We fit adults who have lost the right hand below the elbow, and need a bionic prosthetic hand with its own forearm and socket.
We will make ten a year. It is a premium product, so fit and repair matter more than price.

1. It fits a stump 72 mm across and 96 mm long, under an elbow 73 mm wide over the bones. It stays on without a harness and doesn't turn on the arm.
2. The wearer works it with the stump's muscles, through the 5 V electrodes we stock (case 27 × 18 × 9 mm).
3. It makes a hook, a pinch, a key grip and a grip with the thumb facing the fingers. Each finger moves by itself, and an open hand makes a fist within 2 s.
4. It carries 0.5 kg on each of the five fingertips at once. A closed thumb or index finger stands 15 N pressed squarely on its pad.
5. A grip holds without current, yet the wearer can free a dead hand from a fixed rail with the other hand.
6. The wearer sets the wrist by hand: any turn, and at least 15° up and down. It then stays put under the load of need 4.
7. At most 230 mm from wrist joint to middle fingertip, 85 mm across the palm without the thumb, and 100 mm across forearm and socket.
8. At most 1 kg with its battery.
9. It runs 8 hours on a charge. It charges from our 15 V medical adapter (plug 5.5 × 2.1 mm), with hand and electrodes dead meanwhile.
10. Sweat from the stump must not reach the electrics.
11. We can change a broken finger with hand tools, from a small stock of spares.
12. It comes in the wearer's colours, with no wiring showing on the hand.
13. The maker is a small precision workshop. There is no money for injection moulds, and one technician assembles each hand.

---

**What the loads ask**

Half a kilogram is 4.9 N on a pad. A finger's pad sits 63 mm from the knuckle. If one drive curls both joints, the pad also moves with the outer joint, which turns about 1.28 times as fast near the open end. The effective lever is 63 + 1.28 × 33 = 105 mm, so the knuckle needs 0.52 N m for the payload and 1.6 N m to stand 15 N.

At the wrist, four finger pads about 189 mm out and a thumb pad at 107 mm ask 4.2 N m. The hand's own weight brings that to about 4.6 N m.

**Where the motors can live**

| Choice | Taken | Alternative | Why it loses |
|---|---|---|---|
| Finger drive | Motor and screw in the palm, pull rod to the finger | Motor in the finger | Motor, head and encoder are 37 mm long; the joints are 30 mm apart |
| | | Cords from the forearm | A wrist that turns without end winds them up |
| Thumb flexion | Motor in the palm, on the swing axis | Motor in the thumb | Motor 24 mm plus worm and bearing 17 mm is 41 mm; the joints are 32 mm apart |
| Wrist | Hollow ball, squeezed from outside and inside | Squeezed from outside only | Friction lever falls from 31.5 to 17.5 mm: about 3.7 N m against 4.6 |
| Frame | One milled plate | Load-bearing printed shells | Opening a shell would let go of the drives |

**A finger that pulls itself shut**

Four identical fingers keep the spares few. A 10 mm coreless motor with a 25:1 head turns a stainless nut, which draws in a bronze 6-32 rod. The rod pulls a 10 mm crank on the first segment. A crossed link from the fixed knuckle block curls the outer segment.

- Pull: 45 mN m × 2π / 0.794 mm × 0.38 = 135 N lasting. Limited to 1 A, the motor gives about 270 N briefly.
- The crank's true lever is shortest in the open finger, 6.5 mm. There the knuckle gets 135 × 6.5 = 0.88 N m, against 0.52 asked.
- Speed: 8.2 mm/s over a stroke of 14.1 mm closes the finger in 1.7 s.

The fine thread locks itself, so a grip needs no brake or current. That would trap a wearer on a rail, so the crank pin is the fuse. Its two 1.15 mm necks should shear at about 800 N, under the thrust bearing's 830 N. Steel varies by more than that 4% gap, so sample pins from each bar must be sheared and the necks resized to suit. At 15 N on the pad the rod carries about 245 N.

The actuator rocks on a rear pin 76 mm behind the knuckle. Pin and knuckle block both hang from one chassis plate, 4 mm thick and 2.5 mm over the little finger's knuckle block, so the pull closes within that plate and never enters the shells.

**A thumb that swings about its own motor**

The flexion worm lies on the swing axis, so its motor and lead stand still. It drives a 14-tooth idler and a sector of a 41-tooth wheel. A second worm drives a 20-tooth swing wheel.

- Swing: 76 mN m × 20 × 0.275 = 0.42 N m. The payload asks up to 0.37, with the thumb fully open, and the boot up to 0.1 more, so lifting there takes the motor's brief 0.87.
- Flexion: 58 mN m × 41 × 0.275 = 0.65 N m. The payload asks about 0.35.

With a lead angle of 4.5°, both worms should hold without current. The swing wheel sits on a tolerance ring that slips at 1 N m, so a knock spares the teeth and the thumb can be pushed clear. A sensor reads the carrier itself, so a slip doesn't upset the count. A swing adds 1/41 of itself to flexion, which the controller takes out. A folded rubber boot closes the opening.

**A wrist that stays where it is put**

A polished steel ball, 35 mm across, is held between an acetal seat outside and an acetal shoe inside. Four disc springs in series press them together with about 850 N. I estimate 6.7 N m in bending and 2.2 N m in turning. Bent fingers with the palm sideways ask about 1.6 N m of turning. Setting the bend takes 6.7 / 0.134 = 50 N at the knuckles.

The stud through the ball is hollow. The cable passes through it to a slip ring in the forearm, set 42 mm behind the ball's centre so that the cable bends gently.

**Socket, sweat and current**

The socket's wings close to 62 mm over the 73 mm elbow, and their oval resists turning. Six electrodes float in windows under an elastic band. Each lead passes a silicone seal. An O-ring of 3 mm cord, in a 2.4 mm gap, closes the joint to the forearm.

The pack gives 7.4 V and 2,000 mAh. Two 2 A slip-ring ways each for supply and ground carry the hand's 3.5 A limit. A charging interlock is to cut hand and electrodes. Six-core leads run inside the palm with slack at the rocking actuators, and the signal board's lead has a service loop.

**How ten a year are made**

| Pieces | Material | Process | What it asks of the shape |
|---|---|---|---|
| Shells, panels, fingertips, socket, tray | PA12 | Nylon powder printing, mostly painted | 0.15 mm all round in bonded seats |
| Chassis, finger bones, thumb carrier | Aluminium 7075 | Milling | Rounded slots, straight bores |
| Actuator tubes | Aluminium 7075 | Turning, then milling | One stepped bore |
| Pull rods, bushes; nuts, ball | Phosphor bronze; stainless 303 | Turning | Threads with run-outs |
| Gears; worms | Bronze or 42CrMo4; 42CrMo4 | Hobbing; turning | Teeth clear of hubs |
| Links | Stainless 304 | Laser cutting, reaming | Flat outlines |
| Wrist seat and shoe | Acetal | Turning | Spherical faces |
| Pads, ribs; boot, mound | EPDM; neoprene | Pressing in small moulds | Backs that follow their seats |

Motors, thrust bearings, dowels, springs, slip ring, battery, electrodes and seals are bought.

**Building it and opening it again**

Each actuator is built outside its tube, slid in and held by two countersunk screws. Finger and actuator then go under the chassis as one module, held by three screws from above. The thumb drive, wrist, slip ring and hand board follow, then back, palm and the thumb's skin. The forearm screws onto the ball and a ring locks it. The socket, wired on the bench, plugs in with one lead and closes the forearm with three screws.

**Check against the brief**

1. Socket: stump size met; hold on the arm to be tested on the wearer.
2. Electrodes: met, six of the stock type.
3. Grips: movements met, with 90° at each knuckle and 68° of thumb swing. Fist: 1.7 s unloaded at 7.4 V, but 1.96 s at the 6.5 V cut-off before friction. That isn't shown to meet 2 s; time it there, and fit a faster gearhead if it's over.
4. Load: 0.5 kg per pad met by the drives, also in the open finger; the open thumb's swing needs its brief torque. 15 N: met for rod and crank pin. The thumb's idler teeth see about 88 N, and its printed end segment about 60 N at the link pin, both to be tested.
5. Grip without current, and release: to be tested. A hooked finger should come free at about 100 N, then swings loose until it gets a new pin.
6. Wrist: any turn and 18° up and down, met. Holding is to be tested.
7. Size: 207, 74 and 91 mm, met.
8. Mass: about 900 g by estimate, not yet shown. All pieces, leads and adhesive must be summed against the 1 kg.
9. Running time: 14.8 Wh allows 1.85 W on average over 8 hours, to be tested. Adapter plug: met, 5.5 × 2.1 mm. Interlock: specified, but its circuit isn't in the model yet and must be drawn.
10. Sweat: to be tested.
11. Finger change: not met yet, and slow. The palm comes off only after the thumb's end and skin, and then the back, which covers the finger's screws. For the middle and ring fingers the hand board must come off too. The palm's screws lie under the glued plug, heel pad and edge panel with its ribs, and the thumb's fastenings under a glued plate and joint caps, so each change tears bonds. Before release these covers, and the mound on its seat, need an adhesive that peels off cleanly; its hold in daily wear and a finger change with hand tools only have to be tested.
12. Colours and hidden wiring: met.
13. Tooling: met, with no injection moulds. Price: not costed. Assembly by one technician: to be tried on the first hand.

Three more weak spots are unsettled. The finger joints are open to dirt, and need shields or the buyer's consent to regular cleaning. The wrist springs follow only about 0.5 mm of wear before the nut must be reset, with the forearm unscrewed; I must measure the wear and ask the buyer about that service. The thumb's collar presses into its soft surround near the ends of flexion, which needs more relief there.

design.py (build123d, millimetres) builds the pieces and their assembly, and ends with product, the parts list, where each made piece names the folder of its shop programs. Its other words: bodies: what moves as one, the first standing still; joins: how the copies of a body hold; joints: a tree, each at 0 in the pose drawn; stops: copies that meet at the end of a range; loops: pins that close a linkage; couples: gears, screws, belts and cables; cables: drawn only; order: each copy with the way it comes from, and how far; show: about six seconds of the product at work; stands: false if it is held, hung or bolted down; mounted: what a wall, door or bench holds; slings: cloth or cord fast to two bodies; bends: pressed aside as the other moves; yearly: how many are made in a year; spec: the ratings, loads, sizes and flows of such a product; drives: what moves each axis; tools: tool points with their payload; tolerances: datums, sizes and fits that matter, by piece. Part 1 of 4:

FILE: design.py
"""Bionic hand: five driven digits, a driven thumb swing, a friction ball wrist, and a forearm with its socket."""
import math
from bisect import bisect
from functools import cache
from itertools import accumulate

from build123d import *


# ================================================================ sizes
# The hand's frame: X toward the elbow, Z out of its back, the thumb on -Y.
LIFT = 106  # the hand's frame above the floor
PRESS = 0.02  # a pressed piece over its hole
LEAD_IN = 0.3  # the chamfer at a bore's mouth
RUN = 0.03  # a reamed bearing over its bought pin
BOND = 0.05  # bond line on a face
PRINT_FIT = 0.15  # all round what is bonded into a printed seat
PIVOT_D, LINK_PIN_D = 3, 2
PIN_SEAT = {3: 2.99, 2: 2}  # for m6 pins; no reamer is smaller than 2, so those pins are pressed in with retaining compound
BUSH_D, BUSH_L, BUSH_FLANGE_D, BUSH_FLANGE_T, BUSH_LEAD_IN = 4.5, 2.4, 5.6, 0.3, 0.15

# ---- fingers: four copies of one. Points are (x, z) about the knuckle, X along the first segment.
KNUCKLE_Z = 3
KNUCKLES = {"index": (-133, -32.5), "middle": (-133.5, -16.5), "ring": (-129, -0.5), "little": (-121, 15.5)}
DROOP = 14.5  # of the first segments, as drawn
FINGER_RANGE = (-8, 82)
MIDDLE_JOINT = (-30, 0)
CRANK = (-8, -6)  # 10 from the knuckle
LINK_TIP = (-32.8, -5.2)
LINK_ROOT = (-6, 2.4)  # on the knuckle block, square to the hand
SEGMENT_W, CHANNEL_W, FORK_W, SLOT_W = 12, 8, 7.3, 3
SEGMENT_SIDE = ((0, 0, 3.2), (*MIDDLE_JOINT, 3), (-20.5, -4.5, 2), (-13, -8.5, -2), (*CRANK, 2.5))
SEGMENT_FLOOR = (-21.5, -13.5, -4.6)  # from, to, top
STOP_X, STOP_R = -20.6, 1.3  # where the core's heel meets that floor in the open finger
LUG_GAP, LUG_HOLLOW = 5.7, (-1.3, -4.9, -1.6)  # between the crank's two lugs; the hollow behind them
FIST_STOP_X, FIST_STOP_R = 7, 2  # where the lugs' heel meets the knuckle block's underside in the fist
CRANK_HEAD_D, CRANK_HEAD_T = 3.4, 0.6
CRANK_PIN_D, CRANK_PIN_BAND = 2.01, (0, 0.006)  # 2 r6: pressed into both lugs, and free in the rod's eye
SHEAR_NECK_D, SHEAR_NECK_R = 1.15, 0.5  # of the crank pin
COVER_SCREWS = ((-23, -1.6), (-15, 0))
BLOCK_TAIL, BLOCK_T, BLOCK_SCREWS = 21, 4, (13.7, 18.4)
KEY_FROM, KEY_TO, KEY_W, KEY_H = 11.1, 19.1, 3.6, 0.8  # the block's key in the chassis, between the centres of its ends
LINK_T, LINK_W, LINK_EYE = 2.5, 2.8, 2.2
LINK_PIN_L, CAP_PIN_D = 6, 1.5
CAP_REAR, PAD_REAR, CAP_PIN = -44, -57.3, (-47, -1)
TANG, TANG_HALF, CORE_SLOT_END = (-52, -1), 2, -36.4  # the core's front end
# Rows: x, half width, bottom, top, fullness.
OUTER_ROWS = ((-46, 5.2, -7.3, 4.2, 2.2), (-40, 5.5, -7.3, 4.6, 2.3), (-34, 5.7, -6.6, 5.4, 2.4), (-27, 5.6, -3.5, 6.8, 2.4), (-16, 4.8, 0, 9, 2.4))
CREST_ROWS = ((-46, 1.1, 2.7, 4.5, 2), (-40, 1.1, 3.2, 5, 2), (-34, 1.1, 4, 5.8, 2), (-27, 1.1, 5.4, 7.2, 2), (-16, 1.1, 7.6, 9.4, 2))
OUTER_SEAM = ((-43.6, -9), (-43.2, -5.6), (-40.5, -3.2), (-34, -1.8))
TIP_ROWS = ((-72.5, 1.1, -0.8, 1.4, 2), (-71.5, 3.2, -3.2, 3.2, 2), (-69, 5, -5.6, 4.5, 2.1), (-64, 6.3, -7.8, 5.3, 2.2), (-57, 6.7, -8.6, 5.8, 2.2), (-50, 6.6, -8.4, 6.1, 2.2), (-42, 6.2, -7.7, 6.4, 2.2))
# x, half width, widest line, top
COVER_ROWS = ((-30, 7.2, -1, 5.2), (-18, 7.4, 0, 7.8), (-6, 7.4, 2, 10.6), (8, 7.3, 4, 13.6))
COVER_SIDE = ((3, -0.5, 1), (5, 7, 4), (5.5, 16, 0), (-16, 14, 0), (-20.5, 5.5, 4), (-28, -2.5, 1), (-21, -5.2, 3), (-11.5, -5.5, 2), (-6, -2, 3))
COVER_CREASE = ((-24, -4.9), (-20, -4), (-12, -4), (-8, -2.4))
COVER_HALF, HUMP_R, HUMP_FALL = 7.4, 13.3, 4.5
RIDGE_ROWS = ((-17, 1.7, 6.6, 9, 2.4), (-6, 1.9, 9, 12.3, 2.4), (2, 1.8, 11, 14, 2.4), (5.5, 1.3, 12.4, 14.6, 2.2), (6.5, 0.6, 13.4, 14.4, 2))

# ---- finger actuator: Z along its axis, from the rear pin
REAR_PIN = (76.2, -2.5)  # from the knuckle, square to the hand
MOTOR_D, MOTOR_FACE, MOTOR_REAR = 10, -40, -3
NOSE_D, NOSE_PITCH, NOSE_L = 6, 0.5, 2
MOTOR_SHAFT_D, MOTOR_SHAFT_FLAT = 2, 0.75
BEARING_D, BEARING_BORE, BEARING_W, BEARING_REAR, BEARING_PLAY = 10, 5, 4, -49, 0.2  # F5-10M thrust bearing; each washer is so much clear of the part that it doesn't sit on
BEARING_FRONT = BEARING_REAR - BEARING_W
TUBE_D, TUBE_FRONT, TUBE_REAR, TUBE_LIP_D, TUBE_CLEAR_D = 12, -54.2, 2.4, 5.3, 10.2
FORK_FROM, FORK_H = -6.5, 5
FLANGE_D, FLANGE_WALL, END_PLAY, KEY_HOLE_D = 10, 2.2, 0.1, 2.5
PEG_L, PEG_GAP = 3, 0.5  # a peg's head seats in the tube with its tip so far off the nut's hub
NUT_FRONT, NUT_REAR, NUT_COLLAR_D, NUT_COLLAR_T, NUT_HUB_D, NUT_SET_SCREW = -67.2, -42.3, 8.4, 1.4, 6.2, -44.1
NUT_CORE, NUT_DRILL_DEPTH, NUT_THREAD_DEPTH = 2.8, 21.3, 20.1  # the tap's tip goes so deep: full thread for 18.4, and the rod is 17.9 in at the fist's stop
SCREW_SIZE, SCREW_D, SCREW_LEAD = "6-32 UNC", 3.505, 0.794  # 60 degrees, on rod and nut alike
ROD_HEAD_D, ROD_HEAD, ROD_SHOULDER, ROD_L = 5.5, 2.75, 2, 20.2
RELIEF_D, RELIEF_L, RELIEF_R = 2.4, 1.1, 0.5  # the rod's thread runs out in a rounded neck
ANCHOR_W, ANCHOR_L, ANCHOR_BELOW, ANCHOR_SUNK, ANCHOR_LEAD_IN = 5, 8.6, 2.3, 1.2, 0.5

# ---- chassis
CHASSIS_Z, CHASSIS_TOP, CHASSIS_LOW = 5, 9, 7.5
CHASSIS_AHEAD = 11.1  # its front edge behind each knuckle
CHASSIS_RADIAL, CHASSIS_ULNAR, CHASSIS_REAR = -35.8, 18.3, -24.5
WINDOW = (37, 72, 9.6)  # from, to behind each knuckle; width
SHELL_SCREWS = ((-115.5, -24.5), (-37.5, -4), (-37.5, 14.5))
HAND_BOARD = (-102, -42, -25, 2)  # x from, to, y from, to
HAND_BOARD_SCREWS = ((-98.5, -8.5), (-55.5, -8.5))
SPACER_H, BOARD_T = 1.5, 1

# ---- thumb. The carrier's frame has X on the swing axis and Z along the thumb; the segment's has its origin on the flexion pivot.
SWING_AXIS = (-30, -15.5)  # y, z
THUMB_SPREAD, THUMB_LEAN, END_BEND = 45, 47, 22  # as drawn
SWING_RANGE, FLEX_RANGE = (-23, 45), (-30, 30)
FLEX_PIVOT = (-60, 24.3)
END_JOINT, THUMB_LINK_ROOT, THUMB_LINK_TIP = (-32, -2), (-1.4, -4.8), (-30.4, 3.8)
MODULE, WORM_D, BACKLASH = 0.6, 7.6, 0.04
SWING_TEETH, IDLER_TEETH, FLEX_TEETH, IDLER_SHIFT, FLEX_SHIFT = 20, 14, 41, 0.2, -0.25
LEAD = math.pi * MODULE
LEAD_ANGLE = math.degrees(math.atan(MODULE / WORM_D))
WORM_TIP_D, WORM_ROOT_D = WORM_D + 2 * MODULE, WORM_D - 2.5 * MODULE
WORM_HALF, WORM_HUB, WORM_SET_SCREW = 3.5, 7, 5.3
GEAR_W, IDLER_W = 3, 4
FLEX_SPAN, SECTOR_HUB_R, SECTOR_BUSH_L = 39.5, 3.5, 3.3  # the teeth reach so far to each side of the idler
SECTOR_ROW, SECTOR_PINS, SECTOR_EYE, ARC_SLOT_W = -8.5, (-3.7, 2.3), 2.1, 2.6  # the x and the z of the dowels between sector and core, and the metal round them; the slot for the root pin
THUMB_SCREWS = ((SECTOR_ROW, sum(SECTOR_PINS) / 2), (-22, 0))
CORE_LAP, CORE_STEP = 2.5, -24.5
SLEEVE_D, SLEEVE_SHANK_D, SLEEVE_REAR, SLEEVE_LEAD_IN = 5.5, 4.5, 12.6, 0.15
WALL_FROM, GEARBOX_FACE = 10.4, 13.4  # the motor's wall, from the worm's middle
GEARBOX_SCREWS = (-4.5, 4.5)
CARRIER_HALF, CARRIER_SLOT, CARRIER_FRONT, CARRIER_REAR = 4.5, 1.7, -70.2, -51.7
CARRIER_WINDOW = (-67.2, -56.1, 4.7)  # from, to, top
CARRIER_NECK = -58.4  # the cheeks' rear edge, which covers the idler
BOOT_HOLLOW = (13.3, 1, 10)  # height, depth and radius of the smooth hollow in the cheek that leans on the boot's hem in the opposed thumb
HOOD_BORE, HOOD_D = 13.7, 15.1  # the carrier's hood, which keeps the boot off the swing wheel
SWING_STOP_R, SWING_STOP_L = 1.3, 3  # the mount's lug, which the carrier's side meets at both ends of the swing
LINK_GAP, THUMB_LINK_T, THUMB_LINK_EYE = 3.1, 1.2, 1.9
CLUTCH_BORE, CLUTCH_D, JOURNAL_D, JOURNAL_END = 6, 7, 4, -45.6  # a 6 x 7 tolerance ring between carrier and swing wheel
ANGLE_MAGNET, ANGLE_SENSOR = (2, 1.5), (5.9, 1.5)  # diameter and length: in the journal's end, and behind its bush
SWING_BUSH_D, SWING_BUSH_L = 6, 3
SWING_X, SWING_TILT, SWING_CENTRES = -50, 15, 9.85
HOUSING_X, HOUSING_PLATE, HOUSING_LEG = (-3.2, 6.3), 1.7, (-7, -3.9)
HOUSING_SCREWS = ((SWING_X + 1.5, -30.8), (SWING_X + 1.5, -24.6))
MOUNT_SCREWS, PLATE_SCREWS = ((11.6, -8.9), (16.8, -8.9)), ((-0.8, 7.8), (3.9, 7.8))
THUMB_WALL, COLLAR_T, THUMB_KNUCKLE = 1.2, 1.6, (12, 5.5)  # the end segment's knuckle: diameter, half width
THUMB_ROWS = ((-33, 7.6, -7.8, 7, 2.4), (-22, 8.1, -9, 7.4, 2.5), (-12, 8.9, -13, 6.9, 2.6), (-4, 9.4, -18, 6.2, 2.7), (6, 9.5, -16, 4.4, 2.6), (19, 7, -9, 0, 2.4))
END_ROWS = ((-31, 1.1, 1.8, 4, 2), (-30, 3.2, -0.5, 5.2, 2), (-27, 5.4, -4.2, 5.7, 2.1), (-20, 7.4, -7.5, 5, 2.2), (-11, 8.2, -9, 4.6, 2.3), (-2, 8.4, -9, 6.2, 2.5), (7, 7.6, -6, 7.8, 2.5))
COLLAR = (-63, 15.8, 11, 16.2, 10.4)  # x, z, slope, half length, half width
BOOT_FOOT = (-67.5, 0.2, 24, 13.5)  # x, y, half length, half width
BOOT_HEM, BOOT_SHOULDER, BOOT_TROUGH = (6.3, 6, 4), (11.3, 0, 6), (10.3, -8, 0)  # z, roll, slope
BOOT_WALL, BOOT_SHIFT = 0.9, 1.1  # the fold under the collar lies so far behind its middle
THUMB_MOTOR_L, ENCODER_T, MAGNET_D, MAGNET_T = 24, 1.8, 7.7, 2.5  # a thumb motor, and the flexion motor's encoder behind it

# ---- palm. Rows: x; y and z of the thumb side, the top, the far side and the bottom; fullness of the four quarters.
PALM_ROWS = (
    (-130, -40, 1, -20, 13.5, 24.5, -1, -8, -10.5, 3.2, 2.8, 3.6, 3.2),
    (-117, -41, 0, -20, 14.5, 25, -2, -8, -13.5, 3.2, 2.8, 3.4, 3.2),
    (-104, -42, -3, -19, 16.5, 25.5, -3, -12, -18.5, 3.0, 2.5, 3.0, 3.0),
    (-92, -46, -8, -18, 18.5, 25.5, -4, -24, -27, 2.6, 2.3, 2.5, 2.4),
    (-78, -47.5, -6, -17, 20, 26, -4, -24, -29, 2.4, 2.1, 2.3, 2.1),
    (-62, -46.5, -5, -15, 21, 26, -4, -22, -29, 2.4, 2.0, 2.4, 2.0),
    (-47, -41.5, -4, -11, 22, 26, -4, -18, -27, 2.4, 2.0, 2.5, 2.1),
    (-34, -33.5, -1, -5, 24, 25.5, -2, -10, -23.5, 2.2, 2.0, 2.4, 2.1),
    (-20, -28, 1, 0, 25, 25.5, 0, -3, -21, 2.0, 2.0, 2.3, 2.1),
    (0, -24, 2, 2, 22.5, 25, 1, 1, -20, 1.9, 2.0, 2.2, 2.1))
THENAR_AT, THENAR_R, THENAR_H = (-100.5, -32, -18.5), 10, 2.3
PANEL_T, SHELL_T, PARTING = 1.2, 2.5, -4
GROOVE_W, GROOVE_DEPTH = 0.6, 0.4
LIP_AHEAD, HOOD_AHEAD, FAIRING_T = 9.7, 7.5, 1.2  # the palm's front behind each knuckle
CUFF_X, CUFF_NORMAL, CUFF_BAND, CUFF_HOLE_D, CUFF_LINE = -9, (1, -0.12, 0.07), 7.5, 34.5, 0.7
TENDONS = ((-21.5, -12.5), (-11, -5.5), (-2.5, 0), (8, 6.5))  # y at the knuckles and where they fade
TENDON_H, TENDON_W, TENDON_FROM, TENDON_TO = 1.2, 2.4, -124, -52
EMBLEM_AT, EMBLEM_D, EMBLEM_T, EMBLEM_NOTCHES, EMBLEM_DOTS = (-24.5, 3.5, 23.7), 13, 1.8, 8, 12
# Outlines on the thumb side, as seen square to a plane that leans PANEL_LEAN from the back.
PANEL_LEAN = 55
BACK_EDGE = ((-132, -3), (-105, -0.5), (-90, 1.5), (-72, -0.5), (-64, 4), (-53, 6.5), (-41, 5), (-24, -0.5), (-14, -11), (-15, -45), (-132, -45))
VENT_FRAME = ((-82, -4.5, 3), (-70.5, -1.8, 6), (-63.5, 2.3), (-52.5, 4.6), (-41, 3), (-25, -2.6), (-16, -11.5, 6), (-20, -18, 3), (-32, -22, 6), (-49, -26), (-79, -26, 1), (-83, -10))
VENT = ((-79, -6, 3), (-67, -3, 6), (-59, 0.8), (-49, 1.5), (-39, -2), (-28, -7, 5), (-25.5, -15.5, 4), (-40, -19.5), (-56, -21), (-79, -20, 2.5), (-80.5, -13))
VENT_SLOTS = ((-74, -6, -76, -11), (-66.5, -4.5, -73.5, -13.5), (-57.5, -1.3, -68.5, -14), (-48.5, -1.5, -61, -12.5), (-40, -4.3, -53, -11.5), (-31, -8.7, -42, -12), (-29, -13.3, -36, -15.7),
              (-78, -13.5, -76.5, -17.6), (-70.8, -16.4, -72.6, -17.9), (-63.5, -15.4, -66, -18.2), (-55.5, -14, -60, -18.4), (-46, -14, -52.5, -18.5))
VENT_SLOT_W = 2
WEDGE_PANEL = ((-98.5, -2, 1), (-90, -0.5, 4), (-83.8, -1.5, 1), (-85.3, -17.5, 1.5), (-90, -16.5, 2))
SQUARE_PANEL = ((-110, -3.3, 1), (-100.5, -2.6, 2), (-100.3, -16.3, 1), (-109.3, -15.7, 1))
SQUARE_LINE = ((-108.2, -5.2), (-102, -5), (-101.8, -13.5), (-107.8, -13.3))
KNUCKLE_PANEL = ((-132, -5.5), (-111, -4.2, 1), (-110.5, -15.8, 1), (-132, -16))
SIDE_STRIP = ((-132, -17.2), (-112, -17.3, 6), (-82, -19.2, 1.5), (-80.5, -26.5, 1), (-96, -28.8, 6), (-112, -33), (-132, -33))
STRIP_LINES = (((-99.7, -17), (-97.5, -24), (-97.3, -30)), ((-128, -22.3), (-110, -25.2), (-97.4, -27.3)))
STRIP_SLOT = ((-123.5, -19.9), (-104.8, -22))
# Outlines round the thumb, as seen along it.
MOUND_SEAM = ((-101.5, 3), (-99.5, 14), (-83, 22), (-62, 22), (-47, 18), (-39.5, 5), (-42.5, -11), (-50, -17), (-70, -18), (-85, -16.5), (-98, -9))
MOUND_EDGE = ((-100, 3), (-97.5, 13.3, 4), (-92, 16.3, 1), (-89, 14, 1), (-84.5, 15.5, 1), (-83, 20, 1), (-66, 20.5, 1), (-64.5, 17.5, 1), (-61.5, 17.5, 1), (-60, 20, 1), (-48, 16.5), (-41, 5), (-44, -10.3), (-50, -15.2, 2),
              (-54, -15.8, 1), (-56, -13.6, 1), (-60, -13.8, 1), (-62, -16, 1), (-70, -16.3), (-84.5, -14.8), (-93, -10, 1), (-92.5, -7, 1), (-95, -4.5, 1), (-98, -4.5, 1))
MOUND_OPENING = ((-94, 2), (-90, 8.5), (-80, 14), (-62, 15.5), (-48.5, 14.8), (-42.7, 5), (-45.3, -9.3), (-51, -12.7), (-60, -13.6), (-70, -14), (-83, -12), (-91, -5))
MOUND_LEDGE = 3.1
MOUND_RELIEF, MOUND_RELIEF_DEPTH = ((-51, -8), (-53, -15.3), (-72, -15.3), (-74, -8)), 0.7  # in the seat, where the opposed thumb's collar presses the mound in
# Outlines on the palm, as seen from below.
THENAR_LINE = ((-101.8, -30.9), (-103.5, -31.5), (-110, -29.5), (-108.5, -22), (-103.5, -14.5), (-95, -7.5), (-80, -2), (-64, 0), (-46, -5.5), (-35, -15), (-34, -24), (-37, -29), (-42, -28.5))
PALM_LINE = ((-126, -18), (-114, -16.5), (-102, -13))
TEARDROP = ((-123, -29.5, 1.2), (-111.3, -33.5, 2), (-111.3, -20, 2.8), (-118.5, -22, 4))
TEARDROP_RIBS = (((-114.9, -30.6), (-114.9, -22.4)), ((-112.8, -31.4), (-112.8, -22)))
DIMPLE = ((-43.5, -18.5), (-41.8, -14.8))
HEEL = ((-44.5, -2.5, 5), (-36, -12), (-19.5, -19, 3), (-17.5, -6), (-18, 3.5, 4), (-37, 4.5))
HEEL_GROOVES, HEEL_STUDS = (-39.5, -36, -32.3, -27.5, -23.7), ((-38.2, -6.8), (-30, -10), (-21.3, -13), (-29.8, 1.8), (-21, 0.5))
# The edge panel, as seen square to a plane that leans 45 degrees between palm and far side.
EDGE_PANEL = ((-121, -7, 0), (-113, -6.5), (-103, -9), (-91, -14.8), (-78, -15.6), (-63, -13.3), (-37, -6), (-25, -0.5), (-18.5, 13.5, 1), (-121, 13.5, 0))
RIB_FIRST, RIB_PITCH, RIB_W, RIB_SLANT, RIB_END = -108.2, 8.2, 3.8, 0.3, 12
RIB_TOPS = (-1, -5.5, -7.8, -12, -12.4, -11.4, -10.2, -7.8, -5.8, -3, 2.2)

# ---- wrist: Z along its axis toward the elbow, from the ball's centre
WRIST = (1, 1.5, 2.5)
WRIST_FLEX, WRIST_YAW = 15, -6  # as drawn
BALL_R, BALL_INNER_R, BALL_WINDOW_D = 17.5, 14, 18.6
SPIGOT_D, SPIGOT_PITCH, BALL_SHOULDER, BALL_END = 32, 1, 5.5, 21
WRIST_RING_D, WRIST_RING_L, CUP_D, CUP_L = 39, 7, 35.5, 10
SPANNER_HOLE = (3, 2)  # diameter, depth
SEAT_D, SEAT_PRESS, SEAT_BACK, SEAT_FRONT, SEAT_HOLE_D = 32, 0.1, -17.5, -9.3, 17
SHOE_FACE, SHOE_D = -6.6, 24
STUD_D, STUD_PITCH, STUD_BORE, STUD_FROM, STUD_TO, STUD_FLATS, STUD_MOUTH = 8, 1, 4.5, -25.5, 9.5, 6.5, 0.4
WASHER_D, WASHER_T = 16, 1.5
PLATFORM_D, PLATFORM_FRONT, PLATFORM_REAR, PLATFORM_UNDER, PLATFORM_BORE = 35, -34.5, -14.5, -6.5, 9
SLIP_RING_D, SLIP_RING_FROM, SLIP_RING_L, ROTOR_D, ROTOR_L = 12.4, 42, 19.5, 5, 2
ROTOR_SLEEVE_D, ROTOR_SLEEVE_BORE, HOLDER_ROOM_D, HOLDER_NECK_D, HOLDER_WALL, HOLDER_GRIP = 4.4, 3.2, 17, 9, 1.6, 10
PLATFORM_ROW, PLATFORM_SCREWS, PLATFORM_DOWELS = -29.5, (-8.5, 8.5), (-14, 14)

# ---- forearm: X along its axis, from the ball's centre
ARM_FROM, ARM_TO, ARM_WALL, TRIMS_TO = BALL_SHOULDER + WRIST_RING_L, 190, 3, 171
ARM_ROWS = ((ARM_FROM, 20, -19.5, 19.7, 2.1), (40, 22, -21, 23, 2.1), (75, 26.5, -26, 27, 2.1), (115, 33.5, -33, 33, 2), (170, 40.5, -40.5, 40.5, 2), (ARM_TO, 41, -41, 41, 2))
TOP_PANEL = ((71, 15, 4), (70, 2, 6), (76, -6.5), (97.5, -18.5, 3), (135, -24), (TRIMS_TO, -26, 8), (TRIMS_TO, 28.5, 8), (135, 27), (100, 23))
PIPING = ((33.5, 19), (32, 13), (44, 4.3), (65.5, -3), (90, -8.7), (111, -8.5), (TRIMS_TO, -9.7))  # on a leaning plane
PIPING_LEAN, PIPING_W, PIPING_H, CLIP_X, CLIP_MARK_D = 40, 1.8, 0.9, 111.5, 1.6
SIDE_TRIM = ((11, -4.5), (36, -1.5), (57, 1.8), (76, 3.8), (93, 4.2), (96, 8), (103, 8.5), (107, 5.3), (127, 7.3), (TRIMS_TO, 8.5), (TRIMS_TO, -17), (127, -20), (126, -10), (118, -2), (106, 0), (101, -4.5), (91, -5), (87, -1),
             (59, -2.6), (42, -6), (24, -8), (11, -11))
TRIM_NOTCHES, TRIM_POCKET = (36, 74, 122), ((94, 1), (97, 6.5), (102, 7), (104, 4), (99, 0.5))
TRIM_LEDGE, TRIM_LEDGE_W = ((10, -11.2), *SIDE_TRIM[:10:-1]), 1.6  # the step along its lower edge
TRIM_H, PLATE_H, CUFF_PLATE_H, CUFF_FRAME_W = 2, 0.9, 1.8, 2.5
TRIM_MARK, TRIM_LIP = 0.6, 4  # the depth of notches and steps; the lip that reaches forward over the wrist ring
UNDER_PANEL = ((62, -45), (70, -19), (83, -14), (87, -8), (102, -8), (107, -0.7), (117.5, -2.7), (125.3, -10.3), (126.3, -20.7), (TRIMS_TO, -17.7), (TRIMS_TO, -45))
CUFF_PLATE, CUFF_WINDOW = ((11, -15.5), (58, -18), (58, 17), (11, 14.5)), ((17, -12, 4), (54, -14.5, 3), (54, 14, 3), (17, 11.5, 1))
FAR_TRIM = ((11, -11.5), (58, -14), (58, -7), (11, -5))
HOSE_D, HOSE_BORE, HOSE_FROM, HOSE_TO, HOSE_PITCH = 9, 6, (120, 33.3), (168, 39), 2.4  # (x, radius)
TRAY = (58, 130, -9, 1.8)  # from, to, underside, thickness
BATTERY = (74, 52, 35, 20)  # front, length, width, height
POWER_BOARD, SIGNAL_BOARD = (33, 40, 1), (28, 52, 167)  # width, height, middle's z; width, height, underside's x
TRAY_EAR = (20.5, -8)
SWITCH_X, SWITCH_R, SWITCH_WELL, WELL_WALL = 153, 31.5, (23, 17), 2  # the rocker lies in a well, below the skin at both its ends
JACK_X, JACK_R, JACK_ANGLE = 158, 37.7, 36
# The socket's bore, which is fitted to each wearer; drawn for a stump 72 across and 96 long. Its wings close to 62 over an elbow 73 wide. Rows as for the fingers
SOCKET_ROWS = ((172, 6, -6, 6, 2), (175, 16, -16, 16, 2), (184, 26, -26, 26, 2), (196, 32.2, -32.2, 32.2, 2), (209, 36, -36, 36, 2), (238, 36, -36, 36, 2), (254, 39, -36.5, 36.5, 2), (268, 42, -36.5, 36.5, 2.2),
               (282, 42, -31, 31, 2.4), (296, 42, -32, 32, 2.4))
SOCKET_TRIM = ((150, -50, 0), (241, -50, 0), (246, -21, 12), (276, -25, 14), (293, -10, 12), (289, 14), (274, 27), (270, 50, 0), (150, 50, 0))  # cut low in front for the elbow's crease
SOCKET_WALL, SOCKET_FLANGE = 3, 3
# The socket's spigot: a nose with the O-ring, and a wider pilot with the screws, so that the ring passes their holes untouched
SOCKET_FIT, SOCKET_LEAD_IN = 0.3, 0.8  # a side, between two sintered faces
SEAL_BORE_D, PILOT_BORE_D, SEAL_LAND, PILOT_FROM = 74, 75.8, (171, 179), 181
NOSE_FROM, NOSE_INNER_D, NOSE_WEB = 172, 64, 180
O_RING, O_RING_X, O_RING_GROOVE = (69, 3), 176, (69.2, 4)  # bore and cord, squeezed by a fifth; its groove's root and width
TUNNEL_AT, TUNNEL_SLOPE, TUNNEL_D = (193, 35.5), 27, 2.2  # an electrode lead's way through flange and spigot: x and radius of its mouth
LEAD_D, LEAD_SEAL, LEAD_SEAL_SEAT_D, LEAD_SEAL_SUNK = 1.5, (1.4, 3.6, 6), 3.2, 1  # the seal's bore, diameter and length
ELECTRODE, ELECTRODE_X, ELECTRODE_R, ELECTRODES, ELECTRODE_LUG = (27, 18, 9), 221.5, 34.5, 6, (31.5, 5, 4.5, 6)  # the lugs' span, width, underside, top
SOCKET_SCREW_X, SOCKET_SCREW_R, SOCKET_INSERT_SUNK, SOCKET_HOLE_DEPTH, SOCKET_SCREWS = 184, 40.7, 3.4, 8.6, (60, 180, 300)  # depths from the screw's head; 4 of wall are left to the stump


# ---------------------------------------------------------------- sculpted bodies
def blend(rows, t):
    """The row at t (0 to 1) on curves that pass through the given rows and never overshoot them."""
    steps = [math.hypot(b[0] - a[0], max(abs(v - u) for u, v in zip(a[1:9], b[1:9])) / 2) for a, b in zip(rows, rows[1:])]
    rates = [[(v - u) / h for u, v in zip(a, b)] for a, b, h in zip(rows, rows[1:], steps)]
    slopes = [rates[0], *([2 * p * q / (p + q) if p * q > 0 else 0 for p, q in zip(a, b)] for a, b in zip(rates, rates[1:])), rates[-1]]
    s, k = t * sum(steps), 0
    while k < len(steps) - 1 and s > steps[k]:
        s, k = s - steps[k], k + 1
    f, h = s / steps[k], steps[k]
    return [(1 + 2 * f) * (1 - f) ** 2 * a + f * (1 - f) ** 2 * h * p + f * f * (3 - 2 * f) * b + f * f * (f - 1) * h * q
            for a, b, p, q in zip(rows[k], rows[k + 1], slopes[k], slopes[k + 1])]


def ring(row, count):
    """Evenly spaced points round one section. A row is x; y and z of its -y, top, +y and bottom extremes; and how full its four quarters are (2: an ellipse)."""
    x, y0, z_left, y_top, z1, y1, z_right, y_low, z0, *full = row
    quarters = [(y_low, z_right, y1, z0, full[2], 1), (y_top, z_right, y1, z1, full[1], 0), (y_top, z_left, y0, z1, full[0], 1), (y_low, z_left, y0, z0, full[3], 0)]
    fine = []
    for y, z, wide, high, n, backward in quarters:
        for k in range(60):
            t = math.pi / 2 * ((60 - k) if backward else k) / 60
            r = (abs(math.cos(t)) ** n + abs(math.sin(t)) ** n) ** (-1 / n)
            fine.append((y + (wide - y) * r * math.cos(t), z + (high - z) * r * math.sin(t)))
    fine.append(fine[0])
    run = [0, *accumulate(math.dist(a, b) for a, b in zip(fine, fine[1:]))]
    spots = [(bisect(run, s := run[-1] * k / count) - 1, s) for k in range(count)]
    return [Vector(x, *(a + (b - a) * (s - run[i]) / (run[i + 1] - run[i]) for a, b in zip(fine[i], fine[i + 1]))) for i, s in spots]


def even(rows):
    """Full rows for a body that is the same to both sides, from (x, half width, bottom, top, fullness)."""
    return tuple((x, -half, (low + top) / 2, 0, top, half, (low + top) / 2, 0, low, n, n, n, n) for x, half, low, top, n in rows)


@cache
def net(rows, inset=0.0, count=24, steps=14, relief=None):
    """Rings of points on a body, lying inset under its skin; relief(point) raises the skin."""
    rings = [ring(blend(rows, k / (steps - 1)), count) for k in range(steps)]
    out = []
    for k, points in enumerate(rings):
        before, after, moved = rings[max(k - 1, 0)], rings[min(k + 1, steps - 1)], []
        for i, p in enumerate(points):
            way = points[(i + 1) % count] - points[i - 1]
            across, along = Vector(0, way.Z, -way.Y).normalized(), after[i] - before[i]
            depth = (inset - (relief(p) if relief else 0)) * min(math.hypot(1, along.dot(across) / along.X), 1.8)
            moved.append(p - across * depth)
        out.append(moved)
    return out


@cache
def body(rows, inset=0.0, count=24, steps=14, relief=None):
    """The smooth solid along X through the rows."""
    return Solid.make_loft([Wire([Edge.make_spline(points, periodic=True, parameters=list(range(count + 1)))]) for points in net(rows, inset, count, steps, relief)])


def layer(rows, top, bottom, **mesh):
    """The skin of a body between two depths."""
    return body(rows, top, **mesh) - body(rows, bottom, **mesh)


# ---------------------------------------------------------------- outlines and plain solids
def outline(points, r=0.0):
    """A polygon with rounded corners; a third number gives a corner its own radius."""
    corners = []
    for k, p in enumerate(points):
        here = Vector(*p[:2])
        back, on = (Vector(*points[j % len(points)][:2]) - here for j in (k - 1, k + 1))
        half = math.radians(back.get_angle(on)) / 2
        cut = min((p[2] if len(p) > 2 else r) / math.tan(half), 0.48 * back.length, 0.48 * on.length)
        inward = (back.normalized() + on.normalized()) * (cut * (1 - math.sin(half)) * math.tan(half) / math.sin(2 * half)) if cut > 0.05 else None
        corners.append([here + back.normalized() * cut, here + inward, here + on.normalized() * cut] if inward is not None else [here])
    edges = []
    for corner, following in zip(corners, corners[1:] + corners[:1]):
        if len(corner) == 3:
            edges.append(Edge.make_three_point_arc(*corner))
        edges.append(Edge.make_line(corner[-1], following[0]))
    face = Face(Wire(edges))
    return face if face.normal_at().Z > 0 else -face


def belt(circles):
    """The outline that a belt takes round circles (x, y, r), anticlockwise; a negative r is a hollow."""
    normals = []
    for a, b in zip(circles, circles[1:] + circles[:1]):
        way = Vector(b[0] - a[0], b[1] - a[1])
        normals.append(math.atan2(way.Y, way.X) - math.acos((a[2] - b[2]) / way.length))
    point = lambda c, angle: Vector(c[0] + c[2] * math.cos(angle), c[1] + c[2] * math.sin(angle))
    edges = []
    for k, c in enumerate(circles):
        sweep = (normals[k] - normals[k - 1]) % math.tau - math.tau * (c[2] < 0)
        if c[2]:
            edges.append(Edge.make_three_point_arc(*(point(c, normals[k - 1] + sweep * f) for f in (0, 0.5, 1))))
        edges.append(Edge.make_line(point(c, normals[k]), point(circles[(k + 1) % len(circles)], normals[k])))
    return Face(Wire(edges))


def obround(a, b, width):
    return belt(((*a, width / 2), (*b, width / 2)))


def beside(points, gap, closed=True):
    """The polygon or line that runs gap to the right of the given one."""
    out, count = [], len(points)
    for k, p in enumerate(points):
        pairs = [(points[k - 1], p)] * (closed or k > 0) + [(p, points[(k + 1) % count])] * (closed or k < count - 1)
        normals = [Vector(b[1] - a[1], a[0] - b[0]).normalized() for a, b in pairs]
        move = (normals[0] + normals[-1]) * (gap / (1 + normals[0].dot(normals[-1])))
        out.append((p[0] + move.X, p[1] + move.Y, *p[2:]))
    return out


def grown(points, gap):
    """The polygon that lies gap outside the given one."""
    area = sum(a[0] * b[1] - a[1] * b[0] for a, b in zip(points, [*points[1:], points[0]]))
    return [(*p[:2], *(max(r + gap, 0) for r in p[2:])) for p in beside(points, math.copysign(1, area) * gap)]


def ribbon(line, width, r=20):
    """A band along a line."""
    sides = [beside(line, way * width / 2, closed=False) for way in (1, -1)]
    return outline([(*p, 0 if k in (0, len(line) - 1) else r) for side in (sides[0], sides[1][::-1]) for k, p in enumerate(side)])


def border(points, width, r):
    """A band round a polygon."""
    return Face(outline(grown(points, width / 2), r + width / 2).outer_wire(), [outline(grown(points, -width / 2), max(r - width / 2, 0)).outer_wire()])


def disc(x, y, d):
    return Face(Wire.make_circle(d / 2, Plane((x, y, 0))))


def oval(x, y, half_x, half_y):
    return Face(Wire.make_ellipse(half_x, half_y, Plane((x, y, 0))))


def prism(face, plane, near, far):
    """An outline, drawn on a plane, from one height above it to another."""
    return Solid.extrude(plane.offset(near).location * face, plane.z_dir * (far - near))


def across(face, y0, y1):
    """An (x, z) outline from y0 to y1."""
    return prism(face, Plane.XZ, -y1, -y0)


def block(x0, x1, y0, y1, z0, z1):
    return Solid.make_box(x1 - x0, y1 - y0, z1 - z0, Plane((x0, y0, z0)))


def pin(a, b, d):
    a, b = Vector(a), Vector(b)
    return Solid.make_cylinder(d / 2, (b - a).length, Plane(a, z_dir=b - a))


def half_section(points):
    """The (r, z) outline of a turned piece."""
    return Plane.XZ.location * outline(points)


def turned(points, at=Plane.XY):
    return at.location * Solid.revolve(half_section(points), 360, Axis.Z)


def tube_section(bore, d, z0, z1, lead=0.2):
    """A tube's (r, z) outline with its outer edges broken."""
    return [(bore / 2, z0), (d / 2 - lead, z0), (d / 2, z0 + lead), (d / 2, z1 - lead), (d / 2 - lead, z1), (bore / 2, z1)]


COARSE = {1.6: 0.35, 2: 0.4, 2.5: 0.45, 3: 0.5, 4: 0.7}
CLEAR = {1.6: 1.8, 2: 2.2, 2.5: 2.7, 3: 3.4}
SUNK_D = {2: 4.5, 2.5: 5.6, 3: 6.7}
POINT = 0.3  # a drill's point, in diameters


def tap_depths(d, depth):
    """The tap drill and its depth for a thread that deep."""
    return round(d - COARSE[d], 2), round(depth + 2 * COARSE[d], 2)


def tapped(at, into, d, depth):
    """A blind thread, with the drilled hole under it."""
    core, drilled = tap_depths(d, depth)
    return turned([(0, 0), (d / 2, 0), (d / 2, depth), (core / 2, depth), (core / 2, drilled), (0, drilled + POINT * core)], Plane(at, z_dir=into))


def countersunk(at, into, d, depth):
    """A clearance hole for a countersunk screw whose head lies at the given point."""
    head, hole = SUNK_D[d] / 2, CLEAR[d] / 2
    return turned([(0, -2.5), (head, -2.5), (head, 0), (hole, head - hole), (hole, depth), (0, depth)], Plane(at, z_dir=into))


def lead_in(at, into, d, size=LEAD_IN):
    return turned([(0, 0), (d / 2 + size, 0), (0, d / 2 + size)], Plane(at, z_dir=into))


def turn(point, degrees, about=(0, 0)):
    """A plane point turned anticlockwise."""
    c, s, u, v = math.cos(math.radians(degrees)), math.sin(math.radians(degrees)), point[0] - about[0], point[1] - about[1]
    return about[0] + u * c - v * s, about[1] + u * s + v * c


def pitch_radius(count):
    return MODULE * count / 2 / math.cos(math.radians(LEAD_ANGLE))


def tip_radius(count, shift=0.0):
    return pitch_radius(count) + (1 + shift) * MODULE


def gear(count, shift=0.0, width=GEAR_W, hand=1):
    """A wheel of helical involute teeth about Z, with a tooth on +X; hand 1 is right-handed, like the worms."""
    radius, tip, pressure, pitch = pitch_radius(count), tip_radius(count, shift), math.radians(20), 360 / count
    base, root, thick = radius * math.cos(pressure), tip - 2.25 * MODULE, LEAD / 2 + 2 * shift * MODULE * math.tan(pressure) - BACKLASH
    involute = lambda r: math.tan(a := math.acos(min(base / r, 1))) - a
    half = lambda r: math.degrees(thick / (2 * radius) + involute(radius) - involute(r))
    radii = [root + (tip - root) * k / 6 for k in range(7)]
    flanks = [[Vector(*turn((r, 0), k * pitch + way * half(r))) for r in radii[::-way]] for k in range(count) for way in (-1, 1)]
    edges = [edge_ for flank_, following in zip(flanks, flanks[1:] + flanks[:1]) for edge_ in (Edge.make_spline(flank_), Edge.make_line(flank_[-1], following[0]))]
    twist = hand * math.degrees(width * math.tan(math.radians(LEAD_ANGLE)) / radius)
    lower = Pos(0, 0, -width / 2) * Rot(0, 0, -twist / 2) * Wire(edges)
    return Solid.make_loft([lower, Pos(0, 0, width) * Rot(0, 0, twist) * lower], ruled=True)


# ================================================================ pivots
BUSH_SUNK = BUSH_L - BUSH_FLANGE_T
BUSH_SECTION = [((PIVOT_D + RUN) / 2, -BUSH_FLANGE_T), (BUSH_FLANGE_D / 2, -BUSH_FLANGE_T), (BUSH_FLANGE_D / 2, 0), ((BUSH_D + PRESS) / 2, 0), *tube_section(PIVOT_D + RUN, BUSH_D + PRESS, 0, BUSH_SUNK)[3:]]
LINK_HOLE_D = LINK_PIN_D + RUN


def make_turned(section):
    with BuildPart() as part:
        revolve(half_section(section), Axis.Z)
    return part.part


def make_pivot_bush():
    """Pressed home to its flange, which takes the side thrust."""
    return make_turned(BUSH_SECTION)


# ================================================================ finger
LINK_ROOT_DRAWN = turn(LINK_ROOT, -DROOP)
LINK_L = math.dist(LINK_ROOT_DRAWN, LINK_TIP)
BLOCK_SIDE = ((BLOCK_TAIL, -BLOCK_T / 2, 0), (BLOCK_TAIL, BLOCK_T / 2, 0), (5, BLOCK_T / 2 + 2, -2), (0, 0, 3.7), (*LINK_ROOT, 2.3), (0, -0.01, 3.7), (5, -BLOCK_T / 2 - 2, -2))
BLOCK_SLOT_END = 4
SEGMENT_PINS = (((0, 0), PIN_SEAT[PIVOT_D]), (MIDDLE_JOINT, PIN_SEAT[PIVOT_D]), (CRANK, LINK_PIN_D))
CRANK_HEEL = turn((FIST_STOP_X, -BLOCK_T / 2 - FIST_STOP_R), -DROOP - FINGER_RANGE[1])
CRANK_SEAT_D = CRANK_HEAD_D + 0.1
SHEAR_PLANE = (ROD_HEAD_D + LUG_GAP) / 4  # to each side of the finger's middle


def link_tip_angle(knuckle):
    """Where the link holds its tip about the middle joint, in degrees, with the knuckle bent so far."""
    root, arm = Vector(*turn(LINK_ROOT_DRAWN, -knuckle)) - Vector(*MIDDLE_JOINT), math.dist(LINK_TIP, MIDDLE_JOINT)
    return math.degrees(math.atan2(root.Y, root.X) - math.acos((arm ** 2 + root.length ** 2 - LINK_L ** 2) / (2 * arm * root.length)))


CORE_HEEL = turn((STOP_X, SEGMENT_FLOOR[2] + STOP_R), link_tip_angle(0) - link_tip_angle(FINGER_RANGE[0]), MIDDLE_JOINT)
FINGER_CORE_SIDE = ((*TANG, TANG_HALF), (-40, TANG[1] - TANG_HALF - 3, -3), (*LINK_TIP, 2.3), (-27.5, -6, -2.5), (*CORE_HEEL, STOP_R), (*MIDDLE_JOINT, 3.6), (-38, TANG[1] + TANG_HALF + 3, -3))
CAP_PIN_HOLE_D = 1.6


def make_knuckle_block():
    """Carries the knuckle's two bushes and the link's root, and is keyed and screwed under the chassis."""
    with BuildPart() as part:
        add(across(belt(BLOCK_SIDE), -FORK_W / 2, FORK_W / 2))
        add(prism(obround((KEY_FROM, 0), (KEY_TO, 0), KEY_W - RUN), Plane.XY, 0, BLOCK_T / 2 + KEY_H))
        with BuildSketch(Plane.XZ):
            Circle(BUSH_D / 2)
            with Locations(LINK_ROOT):
                Circle(PIN_SEAT[LINK_PIN_D] / 2)
        extrude(amount=FORK_W, both=True, mode=Mode.SUBTRACT)
        add([lead_in((0, side * FORK_W / 2, 0), (0, -side, 0), BUSH_D, BUSH_LEAD_IN) for side in (1, -1)], mode=Mode.SUBTRACT)
        add(lead_in((LINK_ROOT[0], -FORK_W / 2, LINK_ROOT[1]), (0, 1, 0), PIN_SEAT[LINK_PIN_D]), mode=Mode.SUBTRACT)
        add(prism(obround((-12, 0), (BLOCK_SLOT_END - SLOT_W / 2, 0), SLOT_W), Plane.XY, -6, 6), mode=Mode.SUBTRACT)
        with Locations(*((x, 0) for x in BLOCK_SCREWS)):
            Hole(1)  # M2
    return part.part


def make_first_segment():
    """Two cheeks with knuckle, crank and middle joint, joined by a floor. The crank's lugs stand close to the rod's eye; their heel stops the fist, and takes the screw that keeps the crank pin in."""
    (start, end, top), half = SEGMENT_FLOOR, SEGMENT_W / 2
    with BuildPart() as part:
        add(across(belt((*SEGMENT_SIDE, (*CRANK_HEEL, FIST_STOP_R), LUG_HOLLOW)), -half, half))
        channel = outline([(6, 6), (-36, 6), (-36, -10), (start, -10), (start, top), (6, top)])
        add([across(channel, -CHANNEL_W / 2, CHANNEL_W / 2), block(end, 6, -LUG_GAP / 2, LUG_GAP / 2, -10, top)], mode=Mode.SUBTRACT)
        with BuildSketch(Plane.XZ):
            for at, d in SEGMENT_PINS:
                with Locations(at):
                    Circle(d / 2)
        extrude(amount=SEGMENT_W, both=True, mode=Mode.SUBTRACT)
        add([lead_in((x, -half, z), (0, 1, 0), d) for (x, z), d in SEGMENT_PINS], mode=Mode.SUBTRACT)
        add(across(disc(*CRANK, CRANK_SEAT_D), half - CRANK_HEAD_T, half), mode=Mode.SUBTRACT)
        with BuildSketch(Plane.XZ):
            with Locations(*COVER_SCREWS, CRANK_HEEL):
                Circle(1)  # M2
        extrude(amount=-SEGMENT_W, mode=Mode.SUBTRACT)
    return part.part


def crank_pin_section():
    r, half = CRANK_PIN_D / 2, SEGMENT_W / 2
    return [(0, -half), (r - LEAD_IN, -half), (r, LEAD_IN - half), (r, half - CRANK_HEAD_T), (CRANK_HEAD_D / 2, half - CRANK_HEAD_T), (CRANK_HEAD_D / 2, half), (0, half)]


def make_crank_pin():
    """The finger's fuse. Its two round necks shear at 800 N, three times the motor's peak and under the thrust bearing's rating: 55 N on the pad of a straight finger, 100 N on a hooked one.
    So a locked finger can be pried off a rail, and then swings free until a new pin is pressed in. The lugs hold its ends square, so that gripping doesn't tire the necks."""
    with BuildPart() as part:
        revolve(half_section(crank_pin_section()), Axis.Z)
        with Locations(*((0, 0, side * SHEAR_PLANE) for side in (-1, 1))):
            Torus(SHEAR_NECK_D / 2 + SHEAR_NECK_R, SHEAR_NECK_R, mode=Mode.SUBTRACT)
    return part.part


def link_circles(length, width, eye):
    """Two eyes on a bar."""
    rise = width / 2 + eye
    run = math.sqrt((2 * eye) ** 2 - rise ** 2) + 0.1
    return (0, 0, eye), (run, -rise, -eye), (length - run, -rise, -eye), (length, 0, eye), (length - run, rise, -eye), (run, rise, -eye)


def make_link(length, width, eye, thickness):
    with BuildPart() as part:
        extrude(belt(link_circles(length, width, eye)), amount=thickness, dir=(0, 0, 1))
        with Locations((0, 0), (length, 0)):
            Hole(LINK_HOLE_D / 2)
    return part.part


def make_finger_link():
    return make_link(LINK_L, LINK_W, LINK_EYE, LINK_T)


def hump(gap):
    """The barrel about the middle joint in which the outer segment's hump ends."""
    r, half = HUMP_R + gap, SEGMENT_W / 2 + 0.1
    with BuildPart() as part:
        with BuildSketch(Plane.XZ):
            with BuildLine():
                ThreePointArc((r - HUMP_FALL, -half), (r, 0), (r - HUMP_FALL, half))
                Polyline((r - HUMP_FALL, half), (0, half), (0, -half), (r - HUMP_FALL, -half))
            make_face()
        revolve(axis=Axis.Z)
    return Plane((MIDDLE_JOINT[0], 0, MIDDLE_JOINT[1]), x_dir=(0, 0, -1), z_dir=(0, 1, 0)).location * part.part


def make_knuckle_cover():
    """The pointed cover, with its ridge and a crease along each lower edge. It carries no load, so its screws take only the four turns that the cheek leaves them."""
    rows = tuple((x, -half, mid, 0, top, half, mid, 0, -15, 2.4, 2.4, 6, 6) for x, half, mid, top in COVER_ROWS)
    half = SEGMENT_W / 2
    with BuildPart() as part:
        add(body(rows, count=32, steps=6))
        add(across(outline(COVER_SIDE), -9, 9), mode=Mode.INTERSECT)
        add(across(ribbon(COVER_CREASE, 0.5), -9, 9) - body(rows, 0.25, count=32, steps=6), mode=Mode.SUBTRACT)
        add(body(even(RIDGE_ROWS), count=12, steps=10))
        add(body(rows, 1.1, count=32, steps=6) & block(-29, 7, -half - 0.1, half, 0, 20), mode=Mode.SUBTRACT)
        add(block(-32, 9, -half - 0.1, half, -9, 3.4), mode=Mode.SUBTRACT)
        add(hump(0.4) & block(-50, 0, -half - 0.1, half, -20, 20), mode=Mode.SUBTRACT)
        add([countersunk((x, COVER_HALF, z), (0, -1, 0), 2, 2) for x, z in COVER_SCREWS], mode=Mode.SUBTRACT)
    return part.part


def make_finger_core():
    """Takes the fingertip's load: a fork for the middle joint and the link, a heel that stops the open finger, and a tang for the cap."""
    (x, z), half = MIDDLE_JOINT, FORK_W / 2
    with BuildPart() as part:
        add(across(belt(FINGER_CORE_SIDE), -half, half))
        with BuildSketch(Plane.XZ):
            for at, d in ((MIDDLE_JOINT, BUSH_D), (LINK_TIP, PIN_SEAT[LINK_PIN_D]), (CAP_PIN, CAP_PIN_HOLE_D)):
                with Locations(at):
                    Circle(d / 2)
        extrude(amount=FORK_W, both=True, mode=Mode.SUBTRACT)
        add([lead_in((x, side * half, z), (0, -side, 0), BUSH_D, BUSH_LEAD_IN) for side in (1, -1)], mode=Mode.SUBTRACT)
        add(lead_in((LINK_TIP[0], -half, LINK_TIP[1]), (0, 1, 0), PIN_SEAT[LINK_PIN_D]), mode=Mode.SUBTRACT)
        add(prism(obround((CORE_SLOT_END + SLOT_W / 2, 0), (x + 14, 0), SLOT_W), Plane.XY, -9, 6), mode=Mode.SUBTRACT)
    return part.part


def core_room():
    return across(belt([(x, z, r + PRINT_FIT) for x, z, r in FINGER_CORE_SIDE]), -FORK_W / 2 - PRINT_FIT, FORK_W / 2 + PRINT_FIT)


def tongue_room(gap):
    """The outer segment's tongue, which shows under the cap."""
    tongue = outline(grown([(CAP_REAR + 2, -4.8), (CAP_REAR + 2, 4.8), (CAP_REAR - 4, 4), (CAP_REAR - 12, 1.2, 1.5), (CAP_REAR - 12, -1.2, 1.5), (CAP_REAR - 4, -4)], gap))
    return prism(tongue, Plane.XY, -10, TANG[1] - TANG_HALF - PRINT_FIT + 2 * gap)

def make_outer_segment():
    """The skin between middle joint and cap, with its crest, its seam below and the hump over the joint; it slides onto the core from the front."""
    x = MIDDLE_JOINT[0]
    with BuildPart() as part:
        add(body(even(OUTER_ROWS), count=20, steps=8))
        add(across(ribbon(OUTER_SEAM, GROOVE_W, 4), -7, 7) - body(even(OUTER_ROWS), GROOVE_DEPTH, count=20, steps=8), mode=Mode.SUBTRACT)
        add(body(even(CREST_ROWS), count=12, steps=8))
        add(hump(0) + block(CAP_REAR, x, -7, 7, -10, 10), mode=Mode.INTERSECT)
        swept = outline([(x - 9, -10), (x - 3.5, -0.5), (x - 2.8, 3.4, 2.5), (x + 14, 5.7), (x + 14, -10)])  # by the first segment's cheeks
        add(across(swept, -7, 7), mode=Mode.SUBTRACT)
        add(tongue_room(0) & body(even(TIP_ROWS), 0.45))
        add(core_room(), mode=Mode.SUBTRACT)
    return part.part


FINGER_PAD = ((PAD_REAR, -12), (PAD_REAR, -4.6), (-74, -1.4), (-74, -12))  # the room that the pad takes
FINGER_PAD_KEY = (-66, -60, 1.5, -4.5, -1.6)


def pad_key(key, gap=0):
    x0, x1, half, z0, z1 = key
    return block(x0 - gap, x1 + gap, -half - gap, half + gap, z0, z1 + gap)


def make_tip_cap():
    """The fingertip, with the outlines of nail and side panels."""
    rows = even(TIP_ROWS)
    nail = [(-53.5, -3, 2.5), (-62, -5.3), (-69.5, -3.8, 3), (-71.3, 0, 2), (-69.5, 3.8, 3), (-62, 5.3), (-53.5, 3, 2.5)]
    side = [(-46.8, 4.7, 1), (-54, 4.2, 2), (-61, 0.3, 1), (-60, -3, 1), (-53, -4, 2), (-48.5, 0.8, 2)]
    with BuildPart() as part:
        add(body(rows))
        add(block(CAP_REAR, -40, -9, 9, -10, 10), mode=Mode.SUBTRACT)
        lines = (prism(border(nail, GROOVE_W, 8), Plane.XY, 1.2, 9), block(-63, -63 + GROOVE_W, -5, 5, 1.5, 9), block(-45.7, -45.2, -8, 8, -0.1, 9), across(border(side, GROOVE_W, 2), -9, 9))
        for line in lines:
            add(line - body(rows, GROOVE_DEPTH), mode=Mode.SUBTRACT)
        add([across(outline(FINGER_PAD), -9, 9), pad_key(FINGER_PAD_KEY, BOND), tongue_room(PRINT_FIT), core_room()], mode=Mode.SUBTRACT)
        add(pin((CAP_PIN[0], -8, CAP_PIN[1]), (CAP_PIN[0], 8, CAP_PIN[1]), CAP_PIN_D + 2 * PRINT_FIT), mode=Mode.SUBTRACT)
    return part.part


def make_pad(rows, room, key, stations, fan, centre):
    """A soft pad, grooved into studs across and along, with a key on its back."""
    rows, groove = even(rows), 0.4
    cross = [block(x - groove / 2, x + groove / 2, -10, 10, -12, 6) for x in stations]
    along = [Pos(0, 0, centre) * Rot(angle, 0, 0) * block(stations[0], stations[-1], -groove / 2, groove / 2, -14, -3) for angle in fan]
    with BuildPart() as part:
        add(body(rows))
        add(across(outline(room), -10, 10), mode=Mode.INTERSECT)
        add((Part() + cross + along) - body(rows, GROOVE_DEPTH), mode=Mode.SUBTRACT)
        add(pad_key(key))
    return part.part


def make_finger_pad():
    return make_pad(TIP_ROWS, FINGER_PAD, FINGER_PAD_KEY, [PAD_REAR - 1.55 * k for k in range(9, -1, -1)], range(-33, 34, 11), 2)


# ================================================================ finger actuator
ROD_THREAD_FROM = ROD_SHOULDER + RELIEF_L + (SCREW_D - RELIEF_D) / 2
ROD_SECTION = [(0, -ROD_HEAD), (ROD_HEAD_D / 2 - 1.3, -ROD_HEAD), (ROD_HEAD_D / 2, -ROD_HEAD + 1.3), (ROD_HEAD_D / 2, ROD_SHOULDER), (RELIEF_D / 2, ROD_SHOULDER, RELIEF_R), (RELIEF_D / 2, ROD_SHOULDER + RELIEF_L, RELIEF_R),
               (SCREW_D / 2, ROD_THREAD_FROM), (SCREW_D / 2, ROD_L - 0.4), (SCREW_D / 2 - 0.4, ROD_L), (0, ROD_L)]
COLLAR_REAR = BEARING_REAR + NUT_COLLAR_T
NUT_SECTION = [(SCREW_D / 2, NUT_FRONT), (BEARING_BORE / 2 - 0.15, NUT_FRONT), (BEARING_BORE / 2, NUT_FRONT + 0.15), (BEARING_BORE / 2, BEARING_REAR), (NUT_COLLAR_D / 2, BEARING_REAR), (NUT_COLLAR_D / 2, COLLAR_REAR),
               ((NUT_HUB_D - RUN) / 2, COLLAR_REAR), ((NUT_HUB_D - RUN) / 2, NUT_REAR - 0.2), ((NUT_HUB_D - RUN) / 2 - 0.2, NUT_REAR), (MOTOR_SHAFT_D / 2, NUT_REAR), (MOTOR_SHAFT_D / 2, NUT_FRONT + NUT_DRILL_DEPTH + 0.15),
               (NUT_CORE / 2, NUT_FRONT + NUT_DRILL_DEPTH), (NUT_CORE / 2, NUT_FRONT + NUT_THREAD_DEPTH), (SCREW_D / 2, NUT_FRONT + NUT_THREAD_DEPTH)]
FLANGE_FRONT = COLLAR_REAR + END_PLAY
FLANGE_SECTION = [(NUT_HUB_D / 2, FLANGE_FRONT), (FLANGE_D / 2 - 0.3, FLANGE_FRONT), (FLANGE_D / 2, FLANGE_FRONT + 0.3), (FLANGE_D / 2, MOTOR_FACE), (NOSE_D / 2, MOTOR_FACE), (NOSE_D / 2, MOTOR_FACE - FLANGE_WALL),
                  (NUT_HUB_D / 2, MOTOR_FACE - FLANGE_WALL)]
TUBE_BORE = BEARING_D + RUN
TUBE_SECTION = [(TUBE_LIP_D / 2, TUBE_FRONT), (TUBE_D / 2 - 0.3, TUBE_FRONT), (TUBE_D / 2, TUBE_FRONT + 0.3), (TUBE_D / 2, TUBE_REAR), (TUBE_CLEAR_D / 2, TUBE_REAR), (TUBE_CLEAR_D / 2, MOTOR_FACE),
                (TUBE_BORE / 2, MOTOR_FACE - POINT * (TUBE_CLEAR_D - TUBE_BORE)), (TUBE_BORE / 2, BEARING_FRONT), (TUBE_LIP_D / 2, BEARING_FRONT)]
PEG_HEAD = NUT_HUB_D / 2 + PEG_GAP + PEG_L  # from the axis
ANCHOR_H = CHASSIS_Z + ANCHOR_SUNK - KNUCKLE_Z - REAR_PIN[1]


def make_cross_drilled(section, z, d, along):
    with BuildPart() as part:
        revolve(half_section(section), Axis.Z)
        with BuildSketch(along):
            with Locations((0, z)):
                Circle(d / 2)
        extrude(amount=10, both=True, mode=Mode.SUBTRACT)
    return part.part


def make_pull_rod():
    """The lead screw, with an eye for the crank pin."""
    return make_cross_drilled(ROD_SECTION, 0, LINK_PIN_D + RUN, Plane.XZ)


def make_drive_nut():
    """Draws the rod in, with its collar on the thrust bearing and its hub in the flange; an M2 set screw holds it on the motor's flat. The crank pin's 800 N are 80 MPa in the nose."""
    return make_cross_drilled(NUT_SECTION, NUT_SET_SCREW, 2, Plane.YZ)


def make_motor_flange():
    """Takes the gearhead's M6 x 0.5 nose, and bears the nut's hub and its push; one cross hole passes the set screw, the other has the two pegs' M2 threads."""
    with BuildPart() as part:
        add(make_cross_drilled(FLANGE_SECTION, NUT_SET_SCREW, KEY_HOLE_D, Plane.YZ))
        add(pin((0, -FLANGE_D, NUT_SET_SCREW), (0, FLANGE_D, NUT_SET_SCREW), 2), mode=Mode.SUBTRACT)
    return part.part


def make_actuator_tube():
    """Holds the thrust bearing behind its lip and the flange by two countersunk pegs, and ends in two ears that rock on the rear pin."""
    with BuildPart() as part:
        add(make_cross_drilled(TUBE_SECTION, 0, LINK_PIN_D + RUN, Plane.XZ))
        add([countersunk((0, side * PEG_HEAD, NUT_SET_SCREW), (0, -side, 0), 2, PEG_L) for side in (1, -1)], mode=Mode.SUBTRACT)
        with Locations(*(((FORK_H / 2 + 3) * way, 0, FORK_FROM) for way in (1, -1))):
            Box(6, 14, 10, align=(Align.CENTER, Align.CENTER, Align.MIN), mode=Mode.SUBTRACT)
    return part.part
